**Kick-off: driverless rider pallet truck, 2 t**

Our buyer builds automated warehouse systems and will add this truck to the fleets it sells. The truck moves pallets between stations by itself. When the system is down, a person steps on and drives it. The buyer's fitters service it on site with hand tools and a hoist. We plan 300 a year.

**Work**
- 2,000 kg at a load centre of 600 mm; goods up to 1.8 m tall, pallet included, which the navigation must see over.
- Pallets of 1,200 × 800 mm to EN 13698-1, entered at the short end: two openings, each 227 mm wide and 100 mm high, 145 mm apart.
- Raise a full pallet by at least 90 mm within 5 s.
- Driverless: 2 m/s between stations, slower at the pallet. Stop within 3 m from that speed, loaded. ISO 3691-4 applies.
- Ridden: 10 km/h. Climb and park on ramps of 5% loaded and 10% empty.
- Four hours between charges, driving 60% of the time and loaded for half of that. Site chargers are 24 V.

**Rider**
- Side supports take 500 N from a rider who is thrown sideways or pulls up on them. They fold out of the way.
- The steering handle survives a pull of 1,000 N.

**Limits**
- 2,500 mm long, 950 mm wide and 2,500 mm high, for aisles and doors.
- 1,000 kg unladen, for mezzanine floors.
- Dry indoor halls, 0 to 40 °C, concrete floors with dock edges.

**Cost**
- Factory cost of €24,000 at most, with tooling written off over two years.

**Means**
We are a mid-sized truck builder with machining, assembly, sheet-metal, paint and welding shops. Our regular suppliers cover plastics, forgings, electronics, rubber, castings, springs, gears, extrusions, heat treatment and plating.

## Design

## What the brief loads

The lifting force must carry 2,000 kg and a fork frame of about 300 kg: 22.6 kN, or 24.5 kN with friction.

The load's centre lies 1,078 mm behind the drive wheel, and the load rollers about 1,400 mm. They carry 19.6 × 1,078 / 1,400 = 15.1 kN of load and about 1.7 kN of truck, so 8.4 kN a side. With the forks up they stand nearer, and take 8.7 kN.

Loaded, truck and goods weigh 2,880 kg. With a rider and 2% rolling resistance, a 5% ramp asks for 2,980 × 9.81 × 0.07 = 2.05 kN.

## Layout choices

| Question | Chosen | Alternative, and why it loses |
|---|---|---|
| Drive | One driven, steered wheel between two castors | Two wheels steered by speed difference need a second motor, gearbox, brake and controller. The cost aim rules that out |
| Wheel suspension | Upright slide on two columns | A 300 mm trailing arm, pivoted 230 mm up, would shift the wheel's load by 3.06 × 230 / 300 = 2.3 kN under braking |
| Lift | Hydraulic cylinder | A screw needs a holding brake and takes dock shocks on its thread; a check valve holds the cylinder |
| Energy | Iron phosphate, 5.2 kWh, 33 kg of cells | Lead-acid at 30 Wh/kg weighs 175 kg and brings the truck to 1,022 kg |
| High sensors | Two posts at the sides | One middle post stands in the driver's view; two leave 594 mm |
| Large covers | Vacuum-formed | An injection tool at, say, €100,000 over 600 covers adds €167 to each |

## Getting under a pallet

Each fork is 170 mm wide and 85 mm high when down, which leaves 15 mm in the opening. Rollers of Ø85 stand in a window in the fork's top. Two sit in each rocking bogie, so each takes half the load and both stay down on an uneven floor.

Rockers and upper links guide the fork frame. The rockers also push rods that swing the roller arms down, so heel and tips rise together by 120 mm. A rod is loaded worst as the pallet leaves the floor, 15 mm into the stroke: 8.4 kN × 140 / 32.6 mm = 36 kN. On two bushes of 20 × 18.5 mm that is 49 MPa. The rod's 45 × 30 mm bar sees 27 MPa, and the Ø16.6 neck of its adjusting screw 166 MPa. This differential screw lengthens the rod by 1 mm a turn, to level the fork.

## Force needed, force available

| Axis | Needed | Available |
|---|---|---|
| Lift | 24.5 kN | Ø50 cylinder: 24.5 kN at 125 bar; relief valve at 140 bar |
| Traction | 2.05 kN on the ramp | 330 Nm peak / 0.115 m = 2.87 kN |
| Steering at rest | 0.6 × 5 kN × 75 mm / 4 = 56 Nm | 50 Nm × 102/18 = 283 Nm |
| Parking, 5% loaded | 1.41 kN | 24 Nm × 14.67 / 0.115 m = 3.06 kN |

The traction motor stands upright over the wheel, which keeps the truck short. A helical stage of 18:55 and a bevel stage of 10:48 give 14.67:1, so 3,400 rpm on a Ø230 wheel is 10 km/h. The nearer taper bearing of the wheel shaft carries 5 × 67 / 36 = 9.3 kN, and a side force of 3 kN at the tyre adds 3 × 115 / 36 = 9.6 kN; its size holds over 50 kN at rest. The slewing ring is rated at 120 kN.

Two springs of 81 N/mm, preloaded by 25 mm, press with 4.05 kN. With the unit's own weight the wheel carries about 5.0 kN, empty or loaded.

The brake has two circuits. Both together would stop the empty truck with its rider at 0.32 g, and it tips at about 0.26 g. One circuit works when it is empty; the second joins above 500 kg and at rest. The motor's peak could brake the empty truck at 2.87 / 9.61 = 0.30 g, or start it forks first as hard, so up to 500 kg the traction controller must hold the motor to 12 Nm both ways, the torque of one circuit; this limit isn't in the model yet. It leaves 12 Nm × 14.67 / 0.115 m = 1.53 kN, or 0.16 g, where a 10% ramp asks the empty truck and its rider for 980 × 9.81 × 0.12 = 1.15 kN. A stop cuts the motor's torque as the brake falls in, so the two don't add up.

## Seeing people and the route

The navigation lidar looks out from 2.2 m. A pallet of 1.8 m, raised, tops out at 1.9 m.

Two safety scanners stand out through the platform's sides, with their axes 3 mm outside its guard, so each sees along its whole flank. They set the width of 856 mm. Hoods and skid plates protect them. No safety scanner sees behind the load, so driverless travel with the forks ahead is held to 0.3 m/s.

## A place for the rider

The platform is 408 mm deep. The padded side arms swing through 90°, and a sprung cone holds each one up or down. The tiller steers by wire: its ±40° stands for the wheel's ±90°, which keeps the grips clear of the posts.

## Materials and processes at 300 a year

| Pieces | Material | Process, and what it asks |
|---|---|---|
| Frames, housing, platform | S235, mostly 5–15 mm | Laser or plasma, bent, welded; pivots reamed in line afterwards |
| Forks, rockers and their lugs | S355 | Cut plate; forks pressed from 6 mm |
| Roller arms | 42CrMo4 | Investment cast, 32 HRC; inside corners rounded to 1.5 mm for the quench |
| Pins of lift and linkage | 42CrMo4 | Turned, induction-hardened, ground |
| Gear case | Ductile iron | Sand cast round two cores, machined from three sides |
| Covers, console | ABS | Vacuum-formed; the console has 4° of draft |
| Tiller shells | PA6 | Injection moulded; one mould makes front and back |
| Arm and knee pads | Integral-skin foam | Two-part moulds |
| Posts | Steel box, 120 × 60 × 6 | Sawn and drilled |
| Cell insulation | Polycarbonate | Die-cut sheet |
| Controller plate, trays | Aluminium 5052 | Laser-cut and tapped |

Motors, brake, slewing ring, castors, pump, cells, sensors and controllers are bought. The bevel pair comes from a gear maker, to our drawing.

## Cables that move

The battery leads hang in a loop between the frames, which takes up the lift. The motor's leads rise to the steering axis, where they twist least, and cross to the frame there. Power for the head's computer goes up the left post. The hose to the cylinder has slack for its small swing.

## Building and servicing it

1. Weld the drive frame; fit castors and controllers.
2. Bring the gearbox with its carrier in through the front opening, then the columns, pump and traction motor.
3. Fit the cylinder, then the fork frame with its linkage.
4. Add the steering motor, side trays and springs.
5. Lower in the battery; fit tiller, covers and side arms.
6. Bolt on posts, the pre-wired head and the platform.

Plugged 30 mm holes in both frames' sides lie on the axes of the rockers' and upper links' end pins, so these can be greased and pulled from outside. Two screws free the front cover. Two thumb screws free the housing's lid. With its plugs and two clamps off, the pack lifts out by two eye bolts.

## Check against the brief

| Target | Verdict |
|---|---|
| 2,000 kg, raised 90 mm in 5 s | Height and time met: 105 mm at the pallet, 120 / 35 = 3.4 s. Strength of the roller arms to be tested |
| Pallet openings | Met: 15 mm in height, 20 mm at the narrower side |
| See over 1.8 m | Met: the lidar stands at 2.2 m, the raised goods end at 1.9 m |
| 2 m/s, stop in 3 m loaded | To be tested: 0.6 m in 0.3 s of reaction and 1.9 m of braking make 2.5 m, but the tyre needs a grip of 0.61 |
| ISO 3691-4 | To be tested |
| 10 km/h | Met with a new tyre, for which a truck's speed is rated; a worn one runs slower, at Ø220 by 10 × 220 / 230 = 9.6 km/h |
| Ramps | To be tested: the force is enough to climb and park, but the tyre needs a grip of 2.05 / 5 = 0.41, and long ramps heat the motor: 2.05 kN is 2.4 times its rated pull, so we must ask the buyer how long they are |
| Four hours | To be tested: 0.44 kW at the tyre / 0.7 + 0.25 kW for the electronics = 0.88 kW mean, so 4.2 kWh usable last 4.8 h, less what starts and lifts take, which is still to be added |
| 24 V chargers | To be tested: the pack has 25.6 V, and the chargers must suit iron phosphate |
| 0 to 40 °C, dock edges | To be tested |
| Side supports, 500 N | To be tested: at the pad's end 500 N × 538 mm = 269 Nm gives 201 MPa in the tube, safe against the 355 MPa of S355, but an upward pull on the raised arm bends the 10 mm stop pin with 258 Nm / 24 mm = 10.7 kN, and its stress has to be worked out first |
| Handle, 1,000 N | To be tested: 105 MPa in the head is safe against 355 MPa, but the 8 mm stop pin, with 114 MPa in shear, is also bent between lug and cheek, and that sum is missing. The swivel shaft sees 1,000 N × 387 mm / 1,450 mm³ = 267 MPa of the same 355, and the nylon grips and swivel stops are unproven |
| 2,500 × 950 × 2,500 mm | Met: 2,320 × 856 × 2,244 mm, with the side arms raised and the forks in mid-stroke |
| 1,000 kg | Met on an estimate of 880 kg; to be weighed |
| Hand tools and hoist | Missed: the battery lifts straight out, but the traction motor, about 30 kg, and the gearbox leave forwards from under the deck, where a hoist cannot hang straight over them. They need a counterweighted lifting beam that reaches in through the front opening; its balance and the lifting points have to be worked out |
| €24,000 | Not costed: bought parts, our own work and the tooling, spread over 600 trucks, must be priced before release. One drive wheel, cut plate, vacuum-formed covers and the shared shell mould serve it |

These weak spots stay open:
- At full droop the drive wheel loses 1.6 kN of load, and grip with it. Softer springs with more preload would keep more of both, and are to be calculated.
- The castors stand only 500 mm apart, so speed in a turn is held to 1.2 m/s² sideways; a tilt test with tall goods must confirm that limit.
- The roller arms are the hardest-worked pieces of the lift, at an estimated 410 MPa against a yield of about 800; they need a fatigue calculation and a load test.

Open points, which the model that follows doesn't contain yet:
- Lifting beam for motor and gearbox: holds up release.
- Limit of 12 Nm on the traction motor up to 500 kg, without which the empty truck can tip: holds up release.

design.py (build123d, millimetres) builds the pieces and their assembly, and ends with product, the parts list, where each made piece names the folder of its shop programs. Its other words: bodies: what moves as one, the first standing still; joins: how the copies of a body hold; joints: a tree, each at 0 in the pose drawn; stops: copies that meet at the end of a range; loops: pins that close a linkage; couples: gears, screws, belts and cables; followers: pushed along until they touch; rolls: how it runs on the floor; springs: their two ends; cables: drawn only; order: each copy with the way it comes from, and how far; show: about six seconds of the product at work; along: threaded on before the wire is fixed; carries: the load of its use; yearly: how many are made in a year; spec: the ratings, loads, sizes and flows of such a product; drives: what moves each axis; tools: tool points with their payload. Part 1 of 6:

FILE: design.py
"""Driverless 2 t rider pallet truck with a sensor gantry. X points to the fork tips; the origin lies on the floor under the steering axis. The forks are raised."""
import math
from bisect import bisect
from functools import cache
from itertools import accumulate

from build123d import *


SIDES = (-1, 1)
X, Y, Z = Vector(1, 0, 0), Vector(0, 1, 0), Vector(0, 0, 1)
PITCH = {3: 0.5, 4: 0.7, 5: 0.8, 6: 1, 8: 1.25, 10: 1.5, 12: 1.75, 16: 2, 20: 2.5}  # ISO 261
CLEAR = {3: 3.4, 4: 4.5, 5: 5.5, 6: 6.6, 8: 9, 10: 11, 12: 13.5}  # ISO 273
PLAY, SEAT, PRESS = 0.04, 0.012, 0.03  # off the shaft of a running fit (f7), on it under a bearing (k5), on it in a light press fit (p6)
CUP_47, CUP_72 = 46.99, 71.97  # seats of outer rings (M6, N7)
TIGHT = {8: 7.97, 10: 9.97, 12: 11.97}  # undersize reamers for the stop pins, which are bought as m6
LIP, SHIM, BARB = 2, 0.5, 0.15  # wall of a grommet, a DIN 988 shim, and how far a barb stands out
ON_BASE = (Align.CENTER, Align.CENTER, Align.MIN)
UNDER_TOP = (Align.CENTER, Align.CENTER, Align.MAX)

# Drive frame
HALF_WIDTH = 367
SIDE_T, PLATE_T, WALL_T, SKIRT_T = 10, 12, 15, 10
INSIDE = HALF_WIDTH - SIDE_T
FRAME_BOTTOM, FRAME_REAR, FRAME_TOP = 55, 193, 975
BULKHEAD_X, BULKHEAD_LOW = FRAME_REAR - WALL_T, 100
SIDE_REAR = 225  # the side plates lap the battery housing all through its stroke
ACCESS_D = 30  # on each pin's axis, for reamer, puller and grease gun
DECK_TOP = 834
DECK_Z = DECK_TOP - PLATE_T
SKIRT_FRONT, SKIRT_END, SKIRT_TOP, SKIRT_R = -172, -50, 290, 62
PIVOT_X = 143  # rockers, links and cylinder all hang on this line
PIN_D, EYE_T, LINK_T = 20, 40, 25
EYE_W, LINK_W = EYE_T - 0.6, LINK_T - 0.6  # faced to width, the eyes have 1 mm of end play between their welded lugs
BUSH_OD, BUSH_FLANGE, RAM_BUSH = 23, 1.5, 25
FORK_GAP, LINK_GAP = (eye + 2 * BUSH_FLANGE + 0.4 for eye in (EYE_T, LINK_T))
LUG_Y, LINK_LUG_Y = ((gap + PLATE_T) / 2 for gap in (FORK_GAP, LINK_GAP))
PIN_GRIP, LINK_GRIP = (gap + 2 * PLATE_T for gap in (FORK_GAP, LINK_GAP))
CASTOR_X, CASTOR_Y, CASTOR_HIGH, CASTOR_D, CASTOR_W, CASTOR_TRAIL, CASTOR_HOLES = -55, 250, 190, 130, 55, 35, 104
SHELF_TOP = CASTOR_HIGH + PLATE_T

# Platform
GUARD_REAR, GUARD_STEP, GUARD_END, GUARD_TOP, GUARD_LOW, GUARD_R, GUARD_T = -590, -235, 124, 270, 95, 80, 10
SKIRT_BOLTS, GUARD_BOLTS = [(-83, z) for z in (158, 123)], [(100, 150), (100, 90), (0, 90)]
FLOOR_Z, MAT_T = 150, 11
FLOOR_TOP = FLOOR_Z + GUARD_T
BUMPER_OUT, BUMPER_Z, BUMPER_TOP = 42, 100, 155
BUMPER_SCREW_Z, BUMPER_SCREW_X, BUMPER_SCREW_Y = 182, -396, 130
SPOT_Z = 236
SCANNER_X, SCANNER_Y, SCANNER_TOP, SCANNER_HALF = -290, HALF_WIDTH + GUARD_T + 3, FLOOR_Z - 2, 40  # its axis lies outside the guard, so that it looks along the flank
SCANNER_ROOM, SCANNER_HOOD_T, SCANNER_HOLES, SCANNER_SCREW_Z = SCANNER_HALF + 3, 5, 32, 108
HANGER_T, HANGER_TOP, LEVEL_SCREWS = 4, 133, [(62, -25), (62, 25), (100, 0)]  # inboard from the scanner's axis
SKID_IN, SKID_LONG, SKID_HALF = 60, 120, 55
BUMPER_END = SCANNER_X - SCANNER_ROOM - SCANNER_HOOD_T - 2

# Lift linkage
LIFT = 120
FORK_TOP, FORK_LONG, FORK_WIDE, FORK_DEEP, FORK_T, FORK_R = 85 + LIFT, 1150, 170, 55, 6, 9  # they enter an EN 13698 pallet
FORK_Y = (560 - FORK_WIDE) / 2
HEEL_X, FORK_START = 478, 320
FORK_TIP = HEEL_X + FORK_LONG
FLANGE_END, NOSE_R, NOSE_DEEP = 1510, 48, 35
ROCKER_ARM, CRANK, CRANK_ANGLE, ROCKER_Z = 140, 39, -83, 145
ROLLER_ARM, ARM_LUG, ARM_LUG_ANGLE, ARM_PIVOT = 140, 34, 57, (1260, 32 + LIFT)
ROLLER_D, ROLLER_W, BOGIE_HALF, BOGIE_T = 85, 70, 55, 10
LINK_Y, LINK_Z = 312, 640
ROD_H, ROD_W, ROD_TONGUE, ROD_DROP, STRAP_H, STRAP_LONG, STRAP_LAP, STRAP_EYE = 30, 45, 43, 3, 22, 270, 70, 33
ROD_THREAD, ROD_PITCHES, ROD_ENGAGED, CLEVIS_FROM, CLEVIS_TO, ROD_FROM, ROD_NUT = 20, (2.5, 1.5), 30, 52, 97, 153, 10  # lengths from the rod's head pin
STIFFENER_T = 10
STIFFENER_Y = FORK_WIDE / 2 - FORK_T - STIFFENER_T
SWING = math.degrees(math.asin(LIFT / 2 / ROCKER_ARM))
ARM_SLOPE = math.degrees(math.asin((ARM_PIVOT[1] - ROLLER_D / 2) / ROLLER_ARM))

# Battery housing and battery
HOUSING_X, HOUSING_HALF, HOUSING_T, HOUSING_LOW, HOUSING_TOP, HOUSING_FLOOR = 205, INSIDE - 4, 10, 145, 1013, 300
HOUSING_IN = HOUSING_HALF - HOUSING_T
HEEL_IN = HEEL_X - WALL_T
LID_T, LID_FRONT_R, LID_REAR_R = 2, 20, 70
LID_SCREW_X, LID_SCREW_IN, LID_TAB_T = 320, 22, 6
FRONT_TOP, HEEL_TOP = HOUSING_TOP - LID_FRONT_R - 2, HOUSING_TOP - LID_REAR_R - 2
SOCKET_AT, SOCKET_HOLES = (343, 865), 96
BATTERY_X, BATTERY_LONG, BATTERY_TOP, BATTERY_T, BATTERY_LID_T = 360, 200, 680, 10, 6
CELL_LONG, CELL_WIDE, CELL_HIGH, CELL_POLES, CELLS = 174, 54, 205, 124, 8
SEPARATOR_T, LINER_T, CELL_PAD_T, CELL_PAD_FITTED = 1, 2, 12, 9
CELL_PITCH = CELL_WIDE + SEPARATOR_T
BATTERY_WIDE = CELLS * CELL_PITCH + SEPARATOR_T + 2 * (CELL_PAD_FITTED + BATTERY_T)
WALL_Z = HOUSING_FLOOR + BATTERY_T
CELL_Z = WALL_Z + LINER_T
POLE_Z = CELL_Z + CELL_HIGH + 6
CLAMP_Y, CLAMP_T = 150, 5
PLUGS, PLUG_HOLES = [(-76, 880), (-255, 865)], [(s * 42, 0) for s in SIDES]  # the battery's connectors to truck and charging socket
LEAD_Y, LEAD_Z, LEAD_SLOT, LEAD_HIGH, LEAD_CORNER = -76, 755, 44, 80, 17  # the battery leads cross between the frames here

# Lift cylinder
FOOT_Z, RAM_TOP = 416, 795
BARREL_OD, BARREL_BORE, BARREL_FROM, BARREL_TO, BASE_TOP, PORT_Z = 65, 50, 36, 222, 41, 24
RAM_D, PISTON_H, GLAND_HEAD = 35, 28, 12
RIB_Y, LIFT_LUG_Y = BARREL_OD / 2 + 0.5, RAM_D / 2 + 0.5
PISTON_Z = FOOT_Z + BASE_TOP + LIFT
GLAND_Z = PISTON_Z + PISTON_H
PUMP_Y, PUMP_Z, PUMP_HOLES, PUMP_PLATE_T, PUMP_AXIS = 152, 595, 82, 10, -68
PUMP_X = BULKHEAD_X - PUMP_PLATE_T

# Drive unit
WHEEL_D, WHEEL_W, WHEEL_PCD = 230, 75, 76
AXLE_Z = WHEEL_D / 2
HELICAL_M, HELIX, MOTOR_TEETH, GEAR_TEETH, GEAR_Z, GEAR_W = 2, 15, 18, 55, 260, 22
OFFSET = HELICAL_M * (MOTOR_TEETH + GEAR_TEETH) / 2 / math.cos(math.radians(HELIX))
BEVEL_M, BEVEL_TEETH, CROWN_TEETH, BEVEL_FACE = 3, 10, 48, 21
NOSE_Y, CUP_SEATS, CONE_SEAT, CROWN_BACK, CROWN_HUB, COVER_Y, COVER_PCD, COVER_RECESS = 13, (40.25, 58), 22, 104, 112, 111, 166, 12
BRIDGE_Z, CHAMBER_Z, CASE_TOP, NECK, CUP_MOUTH, LEAD_IN = 236, 246, 294, (72, 33), 73, 1
SPLINE_M, SPLINE_TEETH, SPLINE_LONG = 1, 32, 10
SLEEVE_OD, SLEEVE_Z, SLEEVE_PCD, PINION_BACK = 55, 190, 68, 189
CASE_SCREWS = [(s * x, y) for s in SIDES for x, y in ((30, -30), (56, 22), (66, 96))]
CASE_DOWELS = [(s * 69, 62) for s in SIDES]
STEER_M, RING_TEETH, STEER_TEETH, STEER_ANGLE, RING_T = 3, 102, 18, 250, 25
RING_TOP = CASE_TOP + RING_T
SLEW_BORE, SLEW_MID, SLEW_OD, SLEW_H, SLEW_STEP, SLEW_IN_PCD, SLEW_OUT_PCD = 180, 228, 280, 30, 3, 202, 256
CARRIER_Z, CARRIER_T = RING_TOP + SLEW_H + SLEW_STEP, 20
CARRIER_TOP = CARRIER_Z + CARRIER_T
MOTOR_D, MOTOR_FLANGE, STATOR_Z, MOTOR_TOP, BRAKE_H, BRAKE_PCD, SPIGOT_D = 165, 364, 398, 575, 55, 132, 50
FLAG_ANGLE, FLAG_Z, FLAG_T, STOP_R, STOP_ANGLE = 135, 386, 6, 146, 99
STEER_LOCK = 90

# Suspension. The drive unit slides upright on two columns, so that driving and braking leave its wheel's load as it is.
GUIDE_X, GUIDE_Y, GUIDE_D, GUIDE_OD, GUIDE_BUSH, GUIDE_BUSH_LONG = -25, 255, 35, 50, 39, 30
GUIDE_PLAY = 0.1  # d8
BOSS_D, BOSS_H, BOSS_SOCKET, GUIDE_THREAD, GUIDE_STUD, STUD_LONG = 60, 44, 25, 20, 16, 55
BOSS_FLANGE, BOSS_FLANGE_T, BOSS_PCD, BOSS_HOLE, BOSS_SHIM = 110, 12, 86, 13, 1
SPRING_FITTED, SPRING_FREE, SPRING_OD, SPRING_WIRE, SPRING_COILS = 110, 135, 78, 10, 4  # 81 N/mm each: the wheel carries 5 kN, empty or laden
BUMP, DROOP, BUFFER_T = 12, 10, 5  # between the rigid castors, the wheel stays down at the foot and the crest of a 10% ramp
BOSS_Z = SHELF_TOP + BOSS_SHIM
BOSS_TOP = BOSS_Z + BOSS_H
CUP_Z = CARRIER_TOP + SPRING_FITTED
GUIDE_LOW, GUIDE_HIGH, COLUMN_TOP = BOSS_TOP + BUFFER_T + DROOP, CUP_Z - BUMP - BUFFER_T, CUP_Z + 11

# Covers
COVER_FOOT, COVER_LEAN, COVER_LONG, COVER_WALL, COVER_FLAT = (-150, 0, 262), 14, 576, 3, 150
COVER_MIDDLE = (32, 126)  # how far the flat middle stands out at foot and top
COVER_ROWS = [(0, (235, 44), (300, 52), (348, 38), 366), (130, (235, 64), (300, 70), (348, 50), 366), (245, (235, 81), (300, 85), (348, 59), 366),
              (320, (235, 85), (300, 76), (345, 47), 363), (450, (235, 91), (300, 65), (340, 35), 357), (COVER_LONG, (235, 100), (300, 64), (337, 31), 353)]
COVER_SCREW_Y, COVER_SCREW_UP, HOOK_Y = 60, 546, 100
CONSOLE_TOP, CONSOLE_WALL, CONSOLE_EDGE, CONSOLE_DRAFT, MOUND_TOP = 902, 3, 20, 4, 938
NOSE_X, NOSE_HALF = -204, 154
CONSOLE_SCREWS = [(x, s * y) for s in SIDES for x, y in ((-45, 205), (140, 235))]
MOUND_SCREWS, MOUND_SEAT = [(-50, s * 80) for s in SIDES], 927
CONSOLE_REAR = HOUSING_X - LID_T - 25  # room for a finger, ISO 13854
STOP_AT, KEY_AT = (22, -228), (22, 228)

# Side arms
ARM_TUBE, ARM_WALL, ARM_BEND, ARM_X, ARM_Z, ARM_SWING = 25, 5, 50, -160, 866, 90
ARM_PATH = [(0, 60, 0), (0, 262, 0), (-108, 288, -131), (-149, 290, -485)]
ARM_LUGS, ARM_LUG_T, ARM_BUSH, ARM_FLANGE, ARM_PLAY = (68, 125), 10, 30, 2, 0.4  # the play suits a tube as drawn and lugs as welded
ARM_STOP_D, ARM_STOP_R, ARM_STOP_LONG = 10, 24, 70
COLLAR_Y, COLLAR_D, DISC_D, DISC_FROM = 100, 34, 60, 90
DETENT_D, DETENT_TIP, DETENT_DEEP, DETENT_LONG = 20, 8, 3, 30
DETENT_FROM, DETENT_TO, DETENT_WIDE, DETENT_HIGH, DETENT_SCREWS, PLUG_D, PLUG_LONG = 33, 104, 30, 50, (56, 78), 22, 14  # from the arm's axis
PAD_FROM, PAD_LONG, PAD_SCREWS, PAD_SEAT = 42, 345, (135, 300), 32

# Tiller
TILLER_X, TILLER_AHEAD, TILLER_PIVOT, TILLER_DOWN = 55, 22, 1020, 80  # the pivot lies high in the hood, so that the lowered head passes over the raised side arms
TILLER_LOCK = 40  # the grips stay clear of the gantry's posts; the wheel follows by wire, 2.25 times as far
BEARING_TOP, HUB_Z, HUB_T, HUB_PCD = 919, 930, 12, 70
HUB_TOP = HUB_Z + HUB_T
STEM, STEM_WALL, STEM_FOOT, NECK_Z, HEAD_LEAN = 50, 3, TILLER_PIVOT + 40, 1165, 27
STRUT_FOOT, STRUT_HEAD = (-20, -15), (6, 130)  # from the tiller's pivot
HOOD_Z, HOOD_TOP, HOOD_WALL = 943, 1052, 3
HOOD_BASE, HOOD_CROWN = (-58, 150, 78), (38, 118, 44)  # front, rear, half width
SHELL_WALL, GRIP_D, TONGUE_T, THROTTLE_UP, BUTTON_UP = 3, 34, 6, 200, 222
SHELL_ROWS = [(0, 34, 35), (38, 49, 40), (77, 57, 43), (116, 58, 44), (155, 55, 41), (194, 51, 37), (232, 47, 33)]  # along, half width, height
GRIP_PATH = [(158, 30), (138, 160, 28), (58, 160, 28), (42, 30)]
SHELL_SCREWS = [(72, 11), (132, -11)]
RIB_LONG, RIB_ROOT, RIB_TIP, TONGUE_IN = 150, 42, 12, 5
THUMBS, THUMB_D, THUMB_TRAVEL = {"lower button": (188, -22), "horn button": (188, 0), "lift button": (188, 22)}, 16, 2

# Gantry
POST_X, POST_LONG, POST_WIDE, POST_WALL, POST_FOOT, POST_TOP = 80, 120, 60, 6, 790, 2008
POST_Y = INSIDE - POST_WIDE / 2
POST_BOLTS = [(x, z) for z in (819, 919) for x in (113, 47)]
CAP_T, CAP_SCREWS = 10, [(x, y) for x in (-40, 40) for y in (-13, 13)]
HEAD_Z = POST_TOP + CAP_T
HEAD_FLOOR = HEAD_Z + CAP_T
HEAD_FRONT, HEAD_REAR, HEAD_HALF, HEAD_TOP, HEAD_T, HEAD_R = -78, 150, 340, 2176, 2, 22
HEAD_PLATE = (-95, 192, 372)  # front, rear, half width
PILLARS = [(x, s * 255) for x in (-45, 105) for s in SIDES]
WINDOW_HALF, WINDOW_DEEP = 92, 36
VENT_X, VENT_Z = -20, 2160
LIDAR_X, LIDAR_PCD = 35, 64
STRIP_X, STRIP_Z, STRIP_LONG = 108, 1790, 354
BUTTON_X, RESET_Z, STOP_Z, PANEL_T = 76, 1270, 1163, 2
PANEL_SCREWS = [(BUTTON_X, z) for z in (STOP_Z - 48, RESET_Z + 42)]
SCREEN_AT, SCREEN_SIZE, SCREEN_HOLES, MOUNT_T = (82, 1474), (250, 222, 30), (170, 75), 6
LAMP_Z, LAMP_LUG, LAMP_DROP, BRACKET_T = 1994, 12, 22, 3
LINE_LAMPS = [(-60, -320, 0, -14), (-60, 320, 0, 14), (-71, -162, 90, 25)]  # x and y of the bracket's leg, its turn, and the lamp's tilt: the lines lie 0.4 m outside the bumper
NOSE_UNITS = (0, 150)  # floor camera and blue spot lamp
AERIAL_AT = (116, -20)

# Electrics
PANEL_Y, PANEL_Z, PANEL_SIZE = -191, 634, (178, 368)
TRAY_BOLTS, TRAY_T, UNIT_FOOT = [(-27, 328), (83, 328)], 8, 5


# ---------------------------------------------------------------- Drawing aids
def polar(radius, angle, about=(0, 0)):
    return about[0] + radius * math.cos(math.radians(angle)), about[1] + radius * math.sin(math.radians(angle))


def ring_of(count, diameter, first=0, about=(0, 0)):
    return [polar(diameter / 2, first + 360 * k / count, about) for k in range(count)]


def grid(long, wide, about=(0, 0)):
    return [(about[0] + a * long / 2, about[1] + b * wide / 2) for a in SIDES for b in SIDES]


def both_sides(half):
    """A symmetric outline from its half with positive y."""
    return [*half, *((p[0], -p[1], *p[2:]) for p in reversed(half))]


def at(x, y, z, up=Z, along=None):
    """A place whose own z axis points along up."""
    return Location(Plane((x, y, z), x_dir=along or (Y if abs(Vector(up).X) > 0.9 else X - Vector(up) * Vector(up).X), z_dir=up))


def track(points, closed=False):
    """Lines and arcs through corners (x, y) or (x, y, radius)."""
    spots, count, turns = [Vector(*p[:2]) for p in points], len(points), []
    for k, corner in enumerate(spots):
        if len(points[k]) < 3 or not points[k][2]:
            turns.append([corner])
            continue
        back, on = (spots[k - 1] - corner).normalized(), (spots[(k + 1) % count] - corner).normalized()
        half, radius = math.radians(back.get_angle(on)) / 2, points[k][2]
        turns.append([corner + back * (radius / math.tan(half)), corner + (back + on).normalized() * (radius / math.sin(half) - radius), corner + on * (radius / math.tan(half))])
    return linked(turns, closed)


def linked(turns, closed):
    edges = []
    for k, turn in enumerate(turns):
        if len(turn) == 3:
            edges.append(Edge.make_three_point_arc(*turn))
        if (closed or k + 1 < len(turns)) and (turns[(k + 1) % len(turns)][0] - turn[-1]).length > 1e-6:
            edges.append(Edge.make_line(turn[-1], turns[(k + 1) % len(turns)][0]))
    return Wire(edges)


def outline(points):
    """The face inside corners (x, y) or (x, y, radius)."""
    face = Face(track(points, closed=True))
    return face if face.normal_at().Z > 0 else -face


def belt(discs):
    """The face inside a belt that runs anticlockwise round discs (x, y, radius)."""
    normals = [math.degrees(math.atan2(b[1] - a[1], b[0] - a[0]) - math.acos((a[2] - b[2]) / math.dist(a[:2], b[:2]))) for a, b in zip(discs, discs[1:] + discs[:1])]
    turns = [[Vector(polar(r, start + share * ((end - start) % 360), (x, y))) for share in ((0, 0.5, 1) if r else (0,))] for (x, y, r), start, end in zip(discs, normals[-1:] + normals, normals)]
    return Face(linked(turns, True))


def curved_slot(radius, start, end, wide):
    def cap(angle, turn):
        return [Vector(polar(wide / 2, angle + turn + k * 90, polar(radius, angle))) for k in range(3)]

    outer, inner = ([Vector(polar(radius + s * wide / 2, angle)) for angle in (start, (start + end) / 2, end)[::s]] for s in (1, -1))
    return Face(linked([outer, cap(end, 0), inner, cap(start, 180)], True))


def shifted(points, by):
    """Corners moved to the left of their run, their radii with them."""
    spots, out = [Vector(*p[:2]) for p in points], []
    for k, corner in enumerate(spots):
        back = (corner - spots[k - 1] if k else spots[1] - corner).normalized()
        on = (spots[k + 1] - corner).normalized() if k + 1 < len(spots) else back
        moved = corner + Z.cross(back + on) * (by / (1 + back.dot(on)))
        out.append((moved.X, moved.Y, *(r - by * math.copysign(1, back.cross(on).Z) for r in points[k][2:])))
    return out


def folded(points, thickness):
    """The section of a bent sheet: one face runs through the corners, and the metal lies to their left."""
    return outline(points + shifted(points, thickness)[::-1])


def holes(points, diameter):
    """Holes in the sketch that is being drawn."""
    with Locations(*points):
        Circle(diameter / 2, mode=Mode.SUBTRACT)


def drill(places, diameter, depth):
    """Holes that go down the z axis of each place."""
    with Locations(*places):
        Cylinder(diameter / 2, depth, align=UNDER_TOP, mode=Mode.SUBTRACT)


def tap(places, size, depth):
    """Blind threads, drilled three pitches deeper."""
    drill(places, size, depth)
    drill(places, size - PITCH[size], depth + 3 * PITCH[size])


def sink(places, size):
    """Countersinks for ISO 10642 heads."""
    with Locations(*places):
        Cone(size / 2, 1.12 * size, 0.62 * size, align=UNDER_TOP, mode=Mode.SUBTRACT)


def post(points, diameter, low, high):
    with Locations(*[(x, y, low) for x, y in points]):
        Cylinder(diameter / 2, high - low, align=ON_BASE)


def block(x0, x1, y0, y1, z0, z1, radius=0, mode=Mode.ADD):
    """A box between limits, with its upright edges rounded."""
    extrude(Pos(0, 0, z0) * outline([(x0, y0, radius), (x1, y0, radius), (x1, y1, radius), (x0, y1, radius)]), z1 - z0, dir=Z, mode=mode)


def turned(profile, mode=Mode.ADD):
    """A body of revolution about z from corners (r, z)."""
    revolve(Plane.XZ * outline(profile), Axis.Z, mode=mode)


def on_top(points, z, up=Z):
    return [at(x, y, z, up) for x, y in points]


def spots(place, points):
    """Where points of a place lie, as vectors."""
    return [(place * Pos(*point)).position for point in points]


def in_plan(place, points):
    return [(p.X, p.Y) for p in spots(place, points)]


def screws_on(place, points, z, up=Z):
    return [place * at(x, y, z, up) for x, y in points]


def threads(size, points, start, end):
    return [{"male": False, "d": size, "pitch": PITCH[size], "from": [x, y, start], "to": [x, y, end]} for x, y in points]


def thread(male, size, pitch, start, end):
    return {"male": male, "d": size, "pitch": pitch, "from": [0, 0, start], "to": [0, 0, end]}


def involute_gear(module, teeth, helix=0, backlash=0.15):
    """The section of a 20 degree gear with a tooth on +x."""
    slant = math.cos(math.radians(helix))
    pressure, pitch = math.atan(math.tan(math.radians(20)) / slant), module * teeth / 2 / slant
    base, tip, root = pitch * math.cos(pressure), pitch + module, pitch - 1.25 * module

    def half(r):
        roll = math.acos(min(base / r, 1))
        return math.degrees(math.pi / 2 / teeth - backlash / 2 / pitch + math.tan(pressure) - pressure - math.tan(roll) + roll)

    radii, edges = [root + (tip - root) * k / 5 for k in range(6)], []
    for k in range(teeth):
        middle, following = 360 * k / teeth, 360 * (k + 1) / teeth
        up, down = ([Vector(polar(r, middle + s * half(r))) for r in radii] for s in SIDES)
        edges += [Edge.make_spline(up), Edge.make_three_point_arc(up[-1], polar(tip, middle), down[-1]), Edge.make_spline(down[::-1]),
                  Edge.make_three_point_arc(down[0], polar(root, (middle + following) / 2), polar(root, following - half(root)))]
    return Face(Wire(edges))


def section(x, y0, y1, z0, z1, n, mid, slope):
    """The upper half of a full, rounded outline across X; it leans in from its base by slope, the draft."""
    y, half, high = (y0 + y1) / 2, (y1 - y0) / 2, z1 - mid
    lean, turns = min(slope * high, 0.6 * half), [k * math.pi / 400 for k in range(401)]
    rise = [abs(math.sin(t)) ** (2 / n) if 0 < k < 400 else 0 for k, t in enumerate(turns)]
    fine = [Vector(x, y + (half - lean * r) * math.copysign(abs(math.cos(t)) ** (2 / n), math.cos(t)), mid + high * r) for t, r in zip(turns, rise)]
    run = [0, *accumulate((b - a).length for a, b in zip(fine, fine[1:]))]
    spots = [(bisect(run, s := run[-1] * k / 12) - 1, s) for k in range(1, 12)]
    points = [fine[0], *(fine[i] + (fine[i + 1] - fine[i]) * ((s - run[i]) / (run[i + 1] - run[i])) for i, s in spots), fine[-1]]
    ways = [Vector(0, -lean, way * high).normalized() * (run[-1] / 12) for way in (1, -1)]
    return Wire([Edge.make_spline(points, ways, parameters=list(range(13)), scale=False), Edge.make_line((x, y0, mid), (x, y1, mid))])


# ---------------------------------------------------------------- The parts list
BLACK, ZINC, BRIGHT = "#1b1b1d paint", "zinc steel", "bright steel"
BLACK_PLASTIC, RED_PLASTIC = "#232326 plastic", "#c8201c plastic"
S235, S355, ALLOY, GEAR_STEEL = "mild steel S235", "structural steel S355", "alloy steel 42CrMo4", "case-hardening steel 16MnCr5"
PIECES, AT, BODIES = {}, {}, {"chassis": []}


def listed(name, body, places, entry):
    """Enters a piece with its copies; body is one name, or one for each copy."""
    PIECES[name], AT[name] = entry, places if isinstance(places, list) else [places]
    for k in range(len(AT[name])):
        BODIES.setdefault(body if isinstance(body, str) else body[k], []).append(f"{name}-{k + 1}")


def made(name, body, places, material=S235, finish=BLACK, **more):
    listed(name, body, places, {"folder": name.lower().replace(" ", "_"), "material": material, "finish": finish, **more})


def bought(name, body, places, what, finish=None, grams=None, **more):
    listed(name, body, places, {"bought": what, **({"finish": finish} if finish else {}), **({"grams": grams} if grams else {}), **more})


def pair(body, each=1):
    """The right and the left one of a body, for each copies a side."""
    return [f"{side} {body}" for side in ("right", "left") for _ in range(each)]


HERE = Location()


# ---------------------------------------------------------------- Standard parts
HEXAGON = {3: 5.5, 4: 7, 5: 8, 6: 10, 8: 13, 10: 16, 12: 18, 16: 24, 20: 30}
CIRCLIP = {12: (1, 11.5), 16: (1, 15.2), 20: (1.2, 19), 25: (1.2, 23.9), 8: (0.8, 7.6)}  # DIN 471: thickness, groove
BALL_BEARING = {6005: (25, 47, 12, 32), 6204: (20, 47, 14, 28.6)}  # bore, outside, width, inner ring
TAPER_BEARING = {30204: (20, 47, 15.25, 14, 12), 30207: (35, 72, 18.25, 17, 15)}  # bore, outside, width, cone, cup


def hexagon(across, low, high, mode=Mode.ADD):
    extrude(Pos(0, 0, low) * outline(ring_of(6, across / math.cos(math.pi / 6))), high - low, dir=Z, mode=mode)


def shank(size, length):
    return [(size / 2, 0), (size / 2, 0.5 - length), (size / 2 - 0.5, -length), (0, -length)]


@cache
def make_cap_screw(size, length):
    head = {3: 5.5, 4: 7, 5: 8.5, 6: 10, 8: 13, 10: 16}[size] / 2
    with BuildPart() as screw:
        turned([(0, size), (0.9 * head, size), (head, 0.9 * size), (head, 0), *shank(size, length)])
        hexagon({3: 2.5, 4: 3, 5: 4, 6: 5, 8: 6, 10: 8}[size], 0.45 * size, size, Mode.SUBTRACT)
    return screw.part


@cache
def make_button_screw(size, length):
    head, high = {4: 7.6, 5: 9.5, 6: 10.5, 8: 14, 10: 17.5}[size] / 2, 0.55 * size
    with BuildPart() as screw:
        turned([(0, high), (0.55 * head, high, 0.4 * size), (head, 0.2 * high), (head, 0), *shank(size, length)])
        hexagon({4: 2.5, 5: 3, 6: 4, 8: 5, 10: 6}[size], 0.2 * size, high, Mode.SUBTRACT)
    return screw.part


@cache
def make_sunk_screw(size, length):
    with BuildPart() as screw:
        turned([(0, 0), (1.12 * size, 0), (size / 2, -0.62 * size), *shank(size, length)[1:]])
        hexagon({4: 2.5, 5: 3, 6: 4, 8: 5, 10: 6}[size], -0.44 * size, 0, Mode.SUBTRACT)
    return screw.part


@cache
def make_hex_bolt(size, length):
    with BuildPart() as bolt:
        turned([(0, 0), *shank(size, length)])
        hexagon(HEXAGON[size], 0, 0.64 * size)
    return bolt.part


@cache
def make_nut(size, high):
    with BuildPart() as nut:
        hexagon(HEXAGON.get(size, 1.35 * size), 0, high)
        drill([(0, 0, high)], size, high)
    return nut.part


@cache
def make_lock_nut(size):
    body, high = {16: (14.8, 19.6)}[size]
    with BuildPart() as nut:
        add(make_nut(size, body))
        turned([(size / 2, body), (0.47 * HEXAGON[size], body), (0.4 * HEXAGON[size], high), (size / 2, high)])
    return nut.part


@cache
def make_grommet(hole, wall):
    """The panel stands on z = 0."""
    r = hole / 2
    with BuildPart() as grommet:
        turned([(r - LIP, -LIP), (r + LIP, -LIP, 1), (r + LIP, 0), (r, 0), (r, wall), (r + LIP, wall), (r + LIP, wall + LIP, 1), (r - LIP, wall + LIP)])
    return grommet.part


def make_access_plug():
    with BuildPart() as plug:
        add(make_grommet(ACCESS_D, SIDE_T))
        post([(0, 0)], ACCESS_D, SIDE_T + LIP / 2, SIDE_T + LIP)
    return plug.part


def make_edge_guard(high, wall):
    """It lines a slot for the leads; the panel stands on z = 0."""
    with BuildPart() as guard:
        for grow, low, top, mode in ((0, 0, wall, Mode.ADD), (LIP, -LIP, 0, Mode.ADD), (LIP, wall, wall + LIP, Mode.ADD), (-LIP, -LIP, wall + LIP, Mode.SUBTRACT)):
            block(-high / 2 - grow, high / 2 + grow, -LEAD_SLOT / 2 - grow, LEAD_SLOT / 2 + grow, low, top, LEAD_CORNER + grow, mode)
    return guard.part


def grommets(name, body, places, hole, wall):
    bought(name, body, places, f"rubber grommet for a {hole} mm hole, {hole} x {hole - 2 * LIP}, {wall} mm panel", "black rubber", material="rubber")


@cache
def make_ring(bore, outside, high):
    """Washers, seals, plain bushes, guide strips, and springs at their fitted length."""
    with BuildPart() as ring:
        turned([(bore / 2, 0), (outside / 2, 0), (outside / 2, high), (bore / 2, high)])
    return ring.part


@cache
def make_dowel(size, length):
    with BuildPart() as pin:
        turned([(0, 0), (size / 2 - 0.4, 0), (size / 2, 1), (size / 2, length - 1), (size / 2 - 0.4, length), (0, length)])
    return pin.part


def hard_pins(name, body, places, size, length):
    bought(name, body, places, f"hardened dowel pin {size} m6 x {length}, steel, ISO 8734", "ground steel", round(size ** 2 * length / 162), material="hardened steel, 60 HRC")


@cache
def make_circlip(shaft):
    thick, groove = CIRCLIP[shaft]
    with BuildPart() as clip:
        with BuildSketch():
            with Locations((-0.03 * shaft, 0)):
                Circle(groove / 2 + 0.1 * shaft + 0.3)
            ears = [polar(groove / 2 + 0.1 * shaft, s * 16) for s in SIDES]
            with Locations(*ears):
                Circle(0.11 * shaft)
            holes(ears, 0.08 * shaft)
            holes([(0, 0)], groove)
            with Locations((shaft / 2, 0)):
                Rectangle(shaft, 0.1 * shaft, mode=Mode.SUBTRACT)
        extrude(amount=thick)
    return clip.part


@cache
def make_flanged_bush(length):
    """Its flange lies on z = 0, and the sleeve goes down."""
    with BuildPart() as bush:
        turned([(PIN_D / 2, BUSH_FLANGE), (15, BUSH_FLANGE), (15, 0), (BUSH_OD / 2, 0), (BUSH_OD / 2, BUSH_FLANGE + 1 - length), (BUSH_OD / 2 - 0.4, BUSH_FLANGE - length), (PIN_D / 2, BUSH_FLANGE - length)])
    return bush.part


@cache
def make_ball_ring(number, outer):
    bore, outside, wide, split = BALL_BEARING[number]
    return make_ring(split + 0.6, outside, wide) if outer else make_ring(bore, split, wide)


@cache
def make_taper_ring(number, outer):
    """The cup's back lies on z = 0; the cone carries its rollers."""
    bore, outside, wide, cone, cup = TAPER_BEARING[number]
    roller, lean = 0.235 * (outside - bore), 13
    circle, slope = (bore + outside) / 4, math.tan(math.radians(lean))
    across = roller / 2 / math.cos(math.radians(lean))
    with BuildPart() as ring:
        if outer:
            race = circle + across + 0.04 - slope * wide / 2
            turned([(race, 0), (outside / 2, 0, 1), (outside / 2, cup), (race + slope * cup, cup)])
        else:
            race = circle - across + 0.3 - slope * wide / 2
            turned([(bore / 2, wide - cone), (race + slope * (wide - cone), wide - cone), (race + slope * (wide - 2), wide - 2), (race + slope * wide + 2, wide - 2), (race + slope * wide + 2, wide), (bore / 2, wide, 1)])
            with Locations(*[Rot(0, 0, k * 24) * Pos(circle, 0, wide / 2) * Rot(0, lean, 0) for k in range(15)]):
                Cylinder(roller / 2, 0.62 * cone)
    return ring.part


def key_seat(wide, long):
    return outline([(a * long / 2, b * wide / 2, wide / 2) for a, b in ((-1, -1), (1, -1), (1, 1), (-1, 1))])


@cache
def make_key(wide, high, long):
    with BuildPart() as key:
        extrude(key_seat(wide, long), high)
    return key.part


@cache
def make_standoff(size, high, stud):
    with BuildPart() as spacer:
        hexagon(HEXAGON[size], 0, high)
        turned([(0, 0), *shank(size, stud)])
        drill([(0, 0, high)], size, min(2 * size, high - 2))
    return spacer.part


def standoff_threads(size, high, stud):
    return [thread(True, size, PITCH[size], 0, -stud), thread(False, size, PITCH[size], high, high - min(2 * size, high - 2))]


def key_place(shaft, deep, z):
    """A key on the +x side of a shaft along z."""
    return at(shaft / 2 - deep, 0, z, X, Z)


def finned_case(long, wide, high, fixing, size, fins=0):
    """The case of an electronic unit on its base flange."""
    block(-long / 2, long / 2, -wide / 2, wide / 2, 0, UNIT_FOOT, 4)
    block(-long / 2 + 2 * size + 6, long / 2 - 2 * size - 6, -wide / 2 + 1, wide / 2 - 1, UNIT_FOOT, high, 5)
    for k in range(fins):
        y = (k - (fins - 1) / 2) * (wide - 20) / fins
        block(-long / 2, long / 2, y - 2, y + 2, high - 6, high, mode=Mode.SUBTRACT)
    drill(on_top(fixing, UNIT_FOOT), CLEAR[size], UNIT_FOOT)


# ---------------------------------------------------------------- Drive frame
COVER_PLACE = at(*COVER_FOOT, up=Vector(-math.cos(math.radians(COVER_LEAN)), 0, math.sin(math.radians(COVER_LEAN))), along=Vector(math.sin(math.radians(COVER_LEAN)), 0, math.cos(math.radians(COVER_LEAN))))
COVER_SLOPE = math.degrees(math.atan((COVER_MIDDLE[1] - COVER_MIDDLE[0]) / COVER_LONG))
COVER_FACE = COVER_PLACE * Pos(0, 0, COVER_MIDDLE[0]) * Rot(0, -COVER_SLOPE, 0)  # the outside of the cover's flat middle: x runs up it
COVER_BAR = COVER_FACE * Pos(COVER_SCREW_UP, 0, -COVER_WALL)
BAR_WIDE, BAR_T = 36, 8
PANEL_SCREWS_AT = grid(PANEL_SIZE[0] - 22, PANEL_SIZE[1] - 20, (PANEL_Y, PANEL_Z))
PUMP_BOLTS = [(PUMP_Y + s * PUMP_HOLES / 2, PUMP_Z) for s in SIDES]
PUMP_PLATE_AT = (PUMP_Y, PUMP_Z + 18)
PUMP_PLATE_SCREWS = grid(140, 44, PUMP_PLATE_AT)
LIFT_SWITCH, LOWER_SWITCH = (165, -LIFT_LUG_Y - PLATE_T / 2), (-120, HOUSING_FLOOR - LIFT)
FRAME_ACCESS = [(PIVOT_X, z) for z in (ROCKER_Z, FOOT_Z, LINK_Z)]
SWITCH_HOLES = [(s * 13, 0) for s in SIDES]
TILLER_SCREWS = [polar(HUB_PCD / 2, a, (TILLER_X, 0)) for a in (0, 165 - TILLER_LOCK, TILLER_LOCK - 165)]  # two of the heads end the tiller's swivel
SENSOR_SCREWS = [(TILLER_X, s * 46) for s in SIDES]
IMU_AT, IMU_HOLES = (125, 90), [(s * 27, 0) for s in SIDES]
DECK_PORTS, DECK_PORT_D = [(85, s * 215) for s in SIDES], 40
SKIRT_PORT, SKIRT_PORT_D, PORT_D = (140, 110), 34, 20
ARM_STOP, ARM_SWITCH = polar(ARM_STOP_R, 180), polar(ARM_STOP_R, 220)
DETENT_BOLTS = [(ARM_X + x, s * COLLAR_Y) for s in SIDES for x in DETENT_SCREWS]
BOSS_BOLTS = ring_of(3, BOSS_PCD, 30)


def slant(z):
    """The x of the side plates' front edge, which follows the red cover."""
    return COVER_FOOT[0] + 2 + (z - COVER_FOOT[2]) * math.tan(math.radians(COVER_LEAN))


def make_side_plate():
    with BuildPart() as plate:
        with BuildSketch(Plane.XZ):
            add(outline([(SKIRT_END, FRAME_BOTTOM), (FRAME_REAR, FRAME_BOTTOM, 50), (SIDE_REAR, HOUSING_LOW, 50), (SIDE_REAR, FRAME_TOP - 77, 20), (SIDE_REAR - 77, FRAME_TOP, 10),
                         (slant(FRAME_TOP), FRAME_TOP, 10), (slant(SKIRT_TOP), SKIRT_TOP, 4), (SKIRT_END, SKIRT_TOP)]))
            holes(POST_BOLTS, CLEAR[12])
            holes(GUARD_BOLTS, 10)
            holes(TRAY_BOLTS, CLEAR[8])
            holes(FRAME_ACCESS, ACCESS_D)
        extrude(amount=SIDE_T / 2, both=True)
    return plate.part


def make_bulkhead():
    def notch(y):  # a rocker swings through it
        return [(y - FORK_GAP / 2, BULKHEAD_LOW), (y - FORK_GAP / 2, ROCKER_Z + 60, 6), (y + FORK_GAP / 2, ROCKER_Z + 60, 6), (y + FORK_GAP / 2, BULKHEAD_LOW)]

    with BuildPart() as plate:
        with BuildSketch(Plane.YZ):
            add(outline([(-INSIDE, BULKHEAD_LOW), *notch(-FORK_Y), *notch(FORK_Y), (INSIDE, BULKHEAD_LOW), (INSIDE, DECK_Z), (RIB_Y, DECK_Z),
                         (RIB_Y, FOOT_Z - 36, 10), (-RIB_Y, FOOT_Z - 36, 10), (-RIB_Y, DECK_Z), (-INSIDE, DECK_Z)]))
            with Locations(*[(s * LINK_Y, LINK_Z) for s in SIDES]):
                RectangleRounded(LINK_GAP, 112, 6, mode=Mode.SUBTRACT)
            with Locations((LEAD_Y, LEAD_Z - LIFT / 2)):
                RectangleRounded(LEAD_SLOT, LEAD_HIGH + LIFT, LEAD_CORNER, mode=Mode.SUBTRACT)
            holes(PANEL_SCREWS_AT + PUMP_PLATE_SCREWS, 8)
            holes([LOWER_SWITCH], 12)
        extrude(amount=WALL_T)
    return plate.part


def make_skirt():
    corner = SKIRT_R + SKIRT_T
    with BuildPart() as skirt:
        extrude(Pos(0, 0, FRAME_BOTTOM) * folded([(SKIRT_END, HALF_WIDTH), (SKIRT_FRONT, HALF_WIDTH, corner), (SKIRT_FRONT, -HALF_WIDTH, corner), (SKIRT_END, -HALF_WIDTH)], SKIRT_T), SKIRT_TOP - FRAME_BOTTOM)
        drill([at(x, s * HALF_WIDTH, z, s * Y) for x, z in SKIRT_BOLTS for s in SIDES], 10, SKIRT_T)
        drill([at(SKIRT_FRONT, *SKIRT_PORT, -X)], SKIRT_PORT_D, SKIRT_T)  # cables to the platform
    return skirt.part


def make_deck():
    front = (COVER_BAR * Pos(BAR_WIDE / 2, 0, -BAR_T)).position.X
    post_front, post_rear = POST_X - POST_LONG / 2 - 1, POST_X + POST_LONG / 2 + 1
    with BuildPart() as deck:
        with BuildSketch():
            add(outline(both_sides([(front, COVER_FLAT, 60), (-84, 255, 100), (-40, 318, 60), (-4, INSIDE - 12), (-4, INSIDE), (post_front, INSIDE), (post_front, INSIDE - POST_WIDE - 1, 6),
                                    (post_rear, INSIDE - POST_WIDE - 1, 6), (post_rear, INSIDE), (FRAME_REAR, INSIDE)])))
            holes([(TILLER_X, 0)], 55.4)
            holes([*TILLER_SCREWS, *CONSOLE_SCREWS, *MOUND_SCREWS], 6)
            holes([*SENSOR_SCREWS, *((IMU_AT[0] + u, IMU_AT[1]) for u, _ in IMU_HOLES)], 4)
            holes(DECK_PORTS, DECK_PORT_D)
            holes(DETENT_BOLTS, CLEAR[8])
            holes([LIFT_SWITCH], 12)
            with Locations((PUMP_X + PUMP_AXIS, PUMP_Y)):
                RectangleRounded(76, 36, 12, mode=Mode.SUBTRACT)  # a socket spanner reaches the pump motor's terminals
        extrude(amount=PLATE_T)
    return deck.part


def make_castor_shelf():
    front = SKIRT_FRONT + SKIRT_T - CASTOR_X
    outer = INSIDE - CASTOR_Y
    with BuildPart() as shelf:
        with BuildSketch():
            add(outline([(front, -85), (120, -85, 20), (120, outer), (front, outer, SKIRT_R)]))
            holes(grid(CASTOR_HOLES, CASTOR_HOLES) + in_plan(Pos(GUIDE_X - CASTOR_X, GUIDE_Y - CASTOR_Y), BOSS_BOLTS), 10)
        extrude(amount=PLATE_T / 2, both=True)
    return shelf.part


def make_shelf_gusset():
    with BuildPart() as gusset:
        extrude(Plane.YZ * outline([(0, 12), (0, 105), (-15, 105), (-180, 15), (-180, 0), (-12, 0)]), PLATE_T / 2, both=True)
    return gusset.part


def make_frame_lug():
    foot = BULKHEAD_X - PIVOT_X
    with BuildPart() as lug:
        with BuildSketch(Plane.XZ):
            add(belt([(0, 0, 24), (foot, -42, 0), (foot, 42, 0)]))
            holes([(0, 0)], PIN_D)
        extrude(amount=PLATE_T / 2, both=True)
    return lug.part


def make_cylinder_rib():
    foot = BULKHEAD_X - PIVOT_X
    with BuildPart() as rib:
        with BuildSketch(Plane.XZ):
            add(outline([(-25, -24, 23), (foot, -26), (foot, 215), (foot - 12, 215), (-25, 60, 60)]))
            holes([(0, 0)], PIN_D)
        extrude(amount=PLATE_T / 2, both=True)
    return rib.part


def make_cover_bar():
    with BuildPart() as bar:
        with BuildSketch():
            Rectangle(BAR_WIDE, 2 * COVER_SCREW_Y + 50)
            holes([(-6, s * COVER_SCREW_Y) for s in SIDES], 6)
        extrude(amount=-BAR_T)
    return bar.part


def make_cover_hook():
    """The red cover's lower edge drops into its slot."""
    def spot(up, out):
        where = (COVER_FACE * Pos(up, 0, out)).position
        return where.X, where.Z

    with BuildPart() as hook:
        extrude(Plane.XZ * outline([(SKIRT_FRONT, spot(-20, 0)[1]), (SKIRT_FRONT, spot(12, -3.5)[1]), spot(12, -3.5), spot(-0.6, -3.5), spot(-0.6, 0.5), spot(10, 2.5), (*spot(10, 7), 2), (*spot(-12, 5), 4)]), 1.5, both=True)
    return hook.part


def make_gap_seal():
    """Its lip follows the battery housing, which swings 14 mm away in mid stroke."""
    gap = HOUSING_X - FRAME_REAR
    with BuildPart() as seal:
        extrude(Plane.XZ * outline([(0, 0), (3.5, 0), (gap, 19), (gap - 1.5, 20), (1.5, 2), (1.5, PLATE_T), (0, PLATE_T)]), INSIDE - 1, both=True)
    return seal.part


def make_arm_lug():
    high = ARM_Z - DECK_TOP
    with BuildPart() as lug:
        with BuildSketch(Plane.XZ):
            add(outline([(-36, -high, 30), (98, -high), (98, 10 - high), (30, high - 1, 20), (-36, high - 1, 30)]))
            holes([(0, 0)], ARM_BUSH)
            holes([ARM_STOP], TIGHT[ARM_STOP_D])
        extrude(amount=ARM_LUG_T / 2, both=True)
    return lug.part


def make_latch_lug():
    with BuildPart() as lug:
        add(make_arm_lug())
        drill([at(ARM_SWITCH[0], ARM_LUG_T / 2, ARM_SWITCH[1], Y)], 8, ARM_LUG_T)
    return lug.part


LUG_PINS = [(s * y, z, half) for y, z, half in ((FORK_Y, ROCKER_Z, LUG_Y), (LINK_Y, LINK_Z, LINK_LUG_Y)) for s in SIDES]
made("Side plate", "chassis", [Pos(0, s * (INSIDE + SIDE_T / 2), 0) for s in SIDES])
made("Bulkhead", "chassis", Pos(BULKHEAD_X, 0, 0))
made("Skirt", "chassis", HERE)
made("Deck", "chassis", Pos(0, 0, DECK_Z))
made("Castor shelf", "chassis", [at(CASTOR_X, s * CASTOR_Y, CASTOR_HIGH + PLATE_T / 2, s * Z) for s in SIDES])
made("Shelf gusset", "chassis", [at(46, s * INSIDE, SHELF_TOP, Z, s * X) for s in SIDES])
made("Frame lug", "chassis", [Pos(PIVOT_X, y + s * half, z) for y, z, half in LUG_PINS for s in SIDES], S355)
made("Cylinder rib", "chassis", [Pos(PIVOT_X, s * (RIB_Y + PLATE_T / 2), FOOT_Z) for s in SIDES], S355)
made("Cover bar", "chassis", COVER_BAR)
made("Cover hook", "chassis", [Pos(0, s * HOOK_Y, 0) for s in SIDES])
made("Arm lug", "chassis", [Pos(ARM_X, s * ARM_LUGS[0], ARM_Z) for s in SIDES])
made("Latch lug", "chassis", [Pos(ARM_X, s * ARM_LUGS[1], ARM_Z) for s in SIDES], S355)
grommets("Deck grommet", "chassis", on_top(DECK_PORTS, DECK_Z), DECK_PORT_D, PLATE_T)
grommets("Skirt grommet", "chassis", at(SKIRT_FRONT + SKIRT_T, *SKIRT_PORT, -X), SKIRT_PORT_D, SKIRT_T)
bought("Bulkhead guard", "chassis", at(BULKHEAD_X, LEAD_Y, LEAD_Z - LIFT / 2, X, Z), f"edge protector for {WALL_T} mm plate, cut to length", "black rubber", material="rubber EPDM")
bought("Gap seal", "chassis", Pos(FRAME_REAR, 0, DECK_Z), "self-adhesive lip seal profile, 22 mm lip, cut to length", "black rubber", material="rubber EPDM")

# Castors. They are rigid, and hold the truck upright in a turn; the drive wheel between them is sprung, and keeps its grip.
CASTOR = "heavy-duty swivel castor, top plate 130 x 130, 130 x 55 polyurethane, 700 kg"
CASTOR_AXLE = (CASTOR_TRAIL, 0, CASTOR_D / 2 - CASTOR_HIGH)
CASTOR_T, CASTOR_HALF = 8, 38


def make_castor_plate():
    with BuildPart() as plate:
        block(-65, 65, -65, 65, -8, 0, 10)
        drill(on_top(grid(CASTOR_HOLES, CASTOR_HOLES), 0), CLEAR[10], 8)
        turned([(0, -8), (46, -8), (46, -16), (15, -16), (15, -24), (20, -24), (20, -28), (0, -28)])
        drill([HERE], 40, 4)
    return plate.part


def make_castor_fork():
    x, _, z = CASTOR_AXLE
    with BuildPart() as fork:
        for s in SIDES:
            extrude(Plane.XZ.offset(s * CASTOR_HALF) * belt([(-34, -30, 0), (x, z, 18), (40, -30, 0)]), -s * CASTOR_T)
            extrude(Plane.XZ.offset(s * CASTOR_HALF) * outline(ring_of(6, 20, about=(x, z))), s * 8)
        block(-34, 40, -CASTOR_HALF, CASTOR_HALF, -34, -26)
        drill([HERE], 41, 34)
        turned([(15.1, -16.05), (46, -16.05), (46, -34), (20.5, -34), (20.5, -23.9), (15.1, -23.9)])
        with Locations(at(x, 0, z, Y)):
            Cylinder(6, 2 * CASTOR_HALF)  # axle bolt
    return fork.part

def make_castor_wheel():
    half = CASTOR_W / 2
    with BuildPart() as wheel:
        turned(both_sides([(6.05, 29.8), (14, 29.8), (14, half - 1), (46, half - 3), (48, half), (CASTOR_D / 2, half, 6)]))
    return wheel.part


CASTORS = [Pos(CASTOR_X, s * CASTOR_Y, CASTOR_HIGH) for s in SIDES]
bought("Castor plate", "chassis", CASTORS, CASTOR, ZINC, 1500)
bought("Castor fork", pair("castor"), CASTORS, CASTOR, ZINC, 2200)
bought("Castor wheel", pair("castor wheel"), [place * at(*CASTOR_AXLE, Y) for place in CASTORS], CASTOR, "#8a3a22 rubber", 2300)
bought("Castor bolt", "chassis", [place * at(x, y, -8, -Z) for place in CASTORS for x, y in grid(CASTOR_HOLES, CASTOR_HOLES)], "ISO4762 M10x20")


# ---------------------------------------------------------------- Platform
GUARD_IN = GUARD_REAR + GUARD_T
GUARD_OUT = HALF_WIDTH + GUARD_T
BUMPER_SCREWS = [*(at(GUARD_REAR, s * BUMPER_SCREW_Y, BUMPER_SCREW_Z, -X) for s in SIDES), *(at(BUMPER_SCREW_X, s * GUARD_OUT, BUMPER_SCREW_Z, s * Y) for s in SIDES)]
GUARD_PLACES = [at(x, s * GUARD_OUT, z, s * Y) for x, z in SKIRT_BOLTS + GUARD_BOLTS for s in SIDES]
SCANNER_SEATS = [Pos(SCANNER_X, s * SCANNER_Y, 0) * Rot(0, 0, -s * 90) for s in SIDES]  # x runs inboard, down the middle of the scanner's blind quarter
SCANNER_OUT = SCANNER_ROOM + SCANNER_HOOD_T
SCANNER_SCREWS = [at(SCANNER_HALF + HANGER_T, s * SCANNER_HOLES / 2, SCANNER_SCREW_Z, X) for s in SIDES]
LEVEL_SPOTS = [spot for seat in SCANNER_SEATS for spot in in_plan(seat, LEVEL_SCREWS)]
FLOOR_PORT = (-560, 60)


def guard_line(end, out=0):
    return [(end, GUARD_OUT + out), (GUARD_REAR - out, GUARD_OUT + out, GUARD_R + GUARD_T + out), (GUARD_REAR - out, -GUARD_OUT - out, GUARD_R + GUARD_T + out), (end, -GUARD_OUT - out)]


def deck_outline(front, gap):
    return outline(both_sides([(GUARD_IN + gap, HALF_WIDTH - gap, GUARD_R - gap), (front, HALF_WIDTH - gap, 3 * gap)]))


def make_platform_guard():
    with BuildPart() as guard:
        extrude(folded(guard_line(GUARD_END), GUARD_T), GUARD_TOP)
        extrude(Plane.XZ * outline([(GUARD_REAR - 1, GUARD_LOW), (GUARD_STEP, GUARD_LOW, 20), (GUARD_STEP + 45, FRAME_BOTTOM, 20), (GUARD_END, FRAME_BOTTOM, 30), (GUARD_END, 200, 30),
                                    (-70, 200, 30), (-150, GUARD_TOP, 40), (GUARD_REAR - 1, GUARD_TOP)]), GUARD_OUT + 1, both=True, mode=Mode.INTERSECT)
        block(SCANNER_X - SCANNER_ROOM, SCANNER_X + SCANNER_ROOM, -GUARD_OUT, GUARD_OUT, 0, FLOOR_TOP, mode=Mode.SUBTRACT)  # the scanners stand out here
        drill(GUARD_PLACES, CLEAR[10], GUARD_T)
        drill(BUMPER_SCREWS, 8, GUARD_T)
        drill([at(GUARD_REAR, 0, SPOT_Z, -X)], 22.5, GUARD_T)
        drill([at(GUARD_REAR, FLOOR_PORT[1], BUMPER_Z + 18, -X)], 12, GUARD_T)  # the bumper's lead
    return guard.part


def make_platform_floor():
    """An ear at each side roofs a scanner."""
    with BuildPart() as floor:
        with BuildSketch():
            add(deck_outline(SKIRT_FRONT - 2, 0))
            with Locations((SCANNER_X, 0)):
                RectangleRounded(2 * SCANNER_ROOM - 1, 2 * (SCANNER_Y + SCANNER_ROOM), SCANNER_HOOD_T + 1)
            holes(LEVEL_SPOTS, 6)
            holes([FLOOR_PORT], PORT_D)
        extrude(amount=GUARD_T)
    return floor.part


def make_scanner_hood():
    """It carries the bumper's line on round a scanner, and takes a knock from the side."""
    foot, out, corner = SCANNER_Y - GUARD_OUT, SCANNER_OUT, 2 * SCANNER_HOOD_T
    with BuildPart() as hood:
        extrude(Pos(0, 0, GUARD_LOW) * folded([(foot, out), (-out, out, corner), (-out, -out, corner), (foot, -out)], SCANNER_HOOD_T), FLOOR_TOP - GUARD_LOW)
    return hood.part


def make_scanner_hanger():
    """Three screws draw it up against stiff buffers, and level the scan plane from below."""
    with BuildPart() as hanger:
        extrude(Plane.XZ * folded([(LEVEL_SCREWS[2][0] + 12, HANGER_TOP), (SCANNER_HALF, HANGER_TOP, 2 * HANGER_T), (SCANNER_HALF, SCANNER_SCREW_Z - 12)], HANGER_T), SCANNER_HALF - 4, both=True)
        drill(on_top(LEVEL_SCREWS, HANGER_TOP), 7, HANGER_T)
        drill(SCANNER_SCREWS, CLEAR[5], HANGER_T)
    return hanger.part


def make_skid_plate():
    """It meets a ramp before the scanner does; a driver passes it to the levelling screws."""
    with BuildPart() as plate:
        with BuildSketch():
            add(belt([(0, 0, SCANNER_OUT), (SKID_IN, -SKID_HALF, 0), (SKID_LONG, -SKID_HALF, 0), (SKID_LONG, SKID_HALF, 0), (SKID_IN, SKID_HALF, 0)]))
            holes(LEVEL_SCREWS, 16)
        extrude(amount=GUARD_T)
    return plate.part


def make_skid_web():
    with BuildPart() as web:
        block(SKID_IN, SKID_LONG, -GUARD_T / 2, GUARD_T / 2, FRAME_BOTTOM + GUARD_T, FLOOR_Z)
    return web.part


def make_mat():
    with BuildPart() as mat:
        with BuildSketch():
            add(deck_outline(SKIRT_FRONT - 12, 5))
            holes([FLOOR_PORT], 40)
        extrude(amount=MAT_T)
    return mat.part


def make_bumper():
    with BuildPart() as bumper:
        extrude(Pos(0, 0, BUMPER_Z) * folded(guard_line(BUMPER_END, BUMPER_OUT), BUMPER_OUT), BUMPER_TOP - BUMPER_Z)
        fillet([e for e in bumper.edges() if abs(e.center().Z - (BUMPER_Z + BUMPER_TOP) / 2) > 1 and e.center().X < BUMPER_END - 1 and
                (e.center().X < GUARD_REAR - 1 or abs(e.center().Y) > GUARD_OUT + 1)], 14)
        for place in BUMPER_SCREWS:
            extrude(at(*place.position, place.z_axis.direction, Z) * outline([(-35, -14), (13, -14, 8), (13, 14, 8), (-35, 14)]), 3)
        drill([place * Pos(0, 0, 3) for place in BUMPER_SCREWS], CLEAR[8], 3)
    return bumper.part


def make_safety_scanner():
    """It hangs with its window down."""
    window, low = SCANNER_TOP - 56, SCANNER_TOP - 80
    with BuildPart() as scanner:
        block(-SCANNER_HALF, SCANNER_HALF, -SCANNER_HALF, SCANNER_HALF, window, SCANNER_TOP, 16)
        turned([(0, window), (34, window), (39, low + 4), (39, low, 2), (0, low)])
        drill([place * Pos(0, 0, -HANGER_T) for place in SCANNER_SCREWS], 5, 10)
    return scanner.part


@cache
def make_proximity_switch():
    with BuildPart() as switch:
        block(-20, 20, -13, 13, 0, 12, 3)
        drill(on_top(SWITCH_HOLES, 12), CLEAR[4], 12)
        drill(on_top(SWITCH_HOLES, 12), 8, 6)
    return switch.part


def make_spot_lamp():
    with BuildPart() as lamp:
        turned([(0, 12), (16, 12, 14), (27, 4), (27, 0), *shank(22, 22)])
    return lamp.part


def switch_screws(place):
    return [place * Pos(x, y, 6) for x, y in SWITCH_HOLES]


INDUCTIVE = "inductive proximity switch 40 x 26 x 12, 24 V PNP, 10 mm range"
SPOT = "white LED spot lamp 54 mm, 24 V 3 W, M22 stem with nut"
made("Platform guard", "chassis", HERE)
made("Platform floor", "chassis", Pos(0, 0, FLOOR_Z))
made("Scanner hood", "chassis", SCANNER_SEATS)
made("Skid web", "chassis", [seat * Pos(0, s * (SKID_HALF - GUARD_T / 2), 0) for seat in SCANNER_SEATS for s in SIDES])
made("Skid plate", "chassis", [seat * Pos(0, 0, FRAME_BOTTOM) for seat in SCANNER_SEATS])
bought("Mat", "chassis", Pos(0, 0, FLOOR_TOP), "pressure-sensitive safety mat ISO 13856-1, cut to shape, 2 channels, 24 V", "#3c3c3e rubber", 3800)
grommets("Platform grommet", "chassis", Pos(*FLOOR_PORT, FLOOR_Z), PORT_D, GUARD_T)
bought("Guard bolt", "chassis", GUARD_PLACES[:2], "ISO7380 M10x20", ZINC)
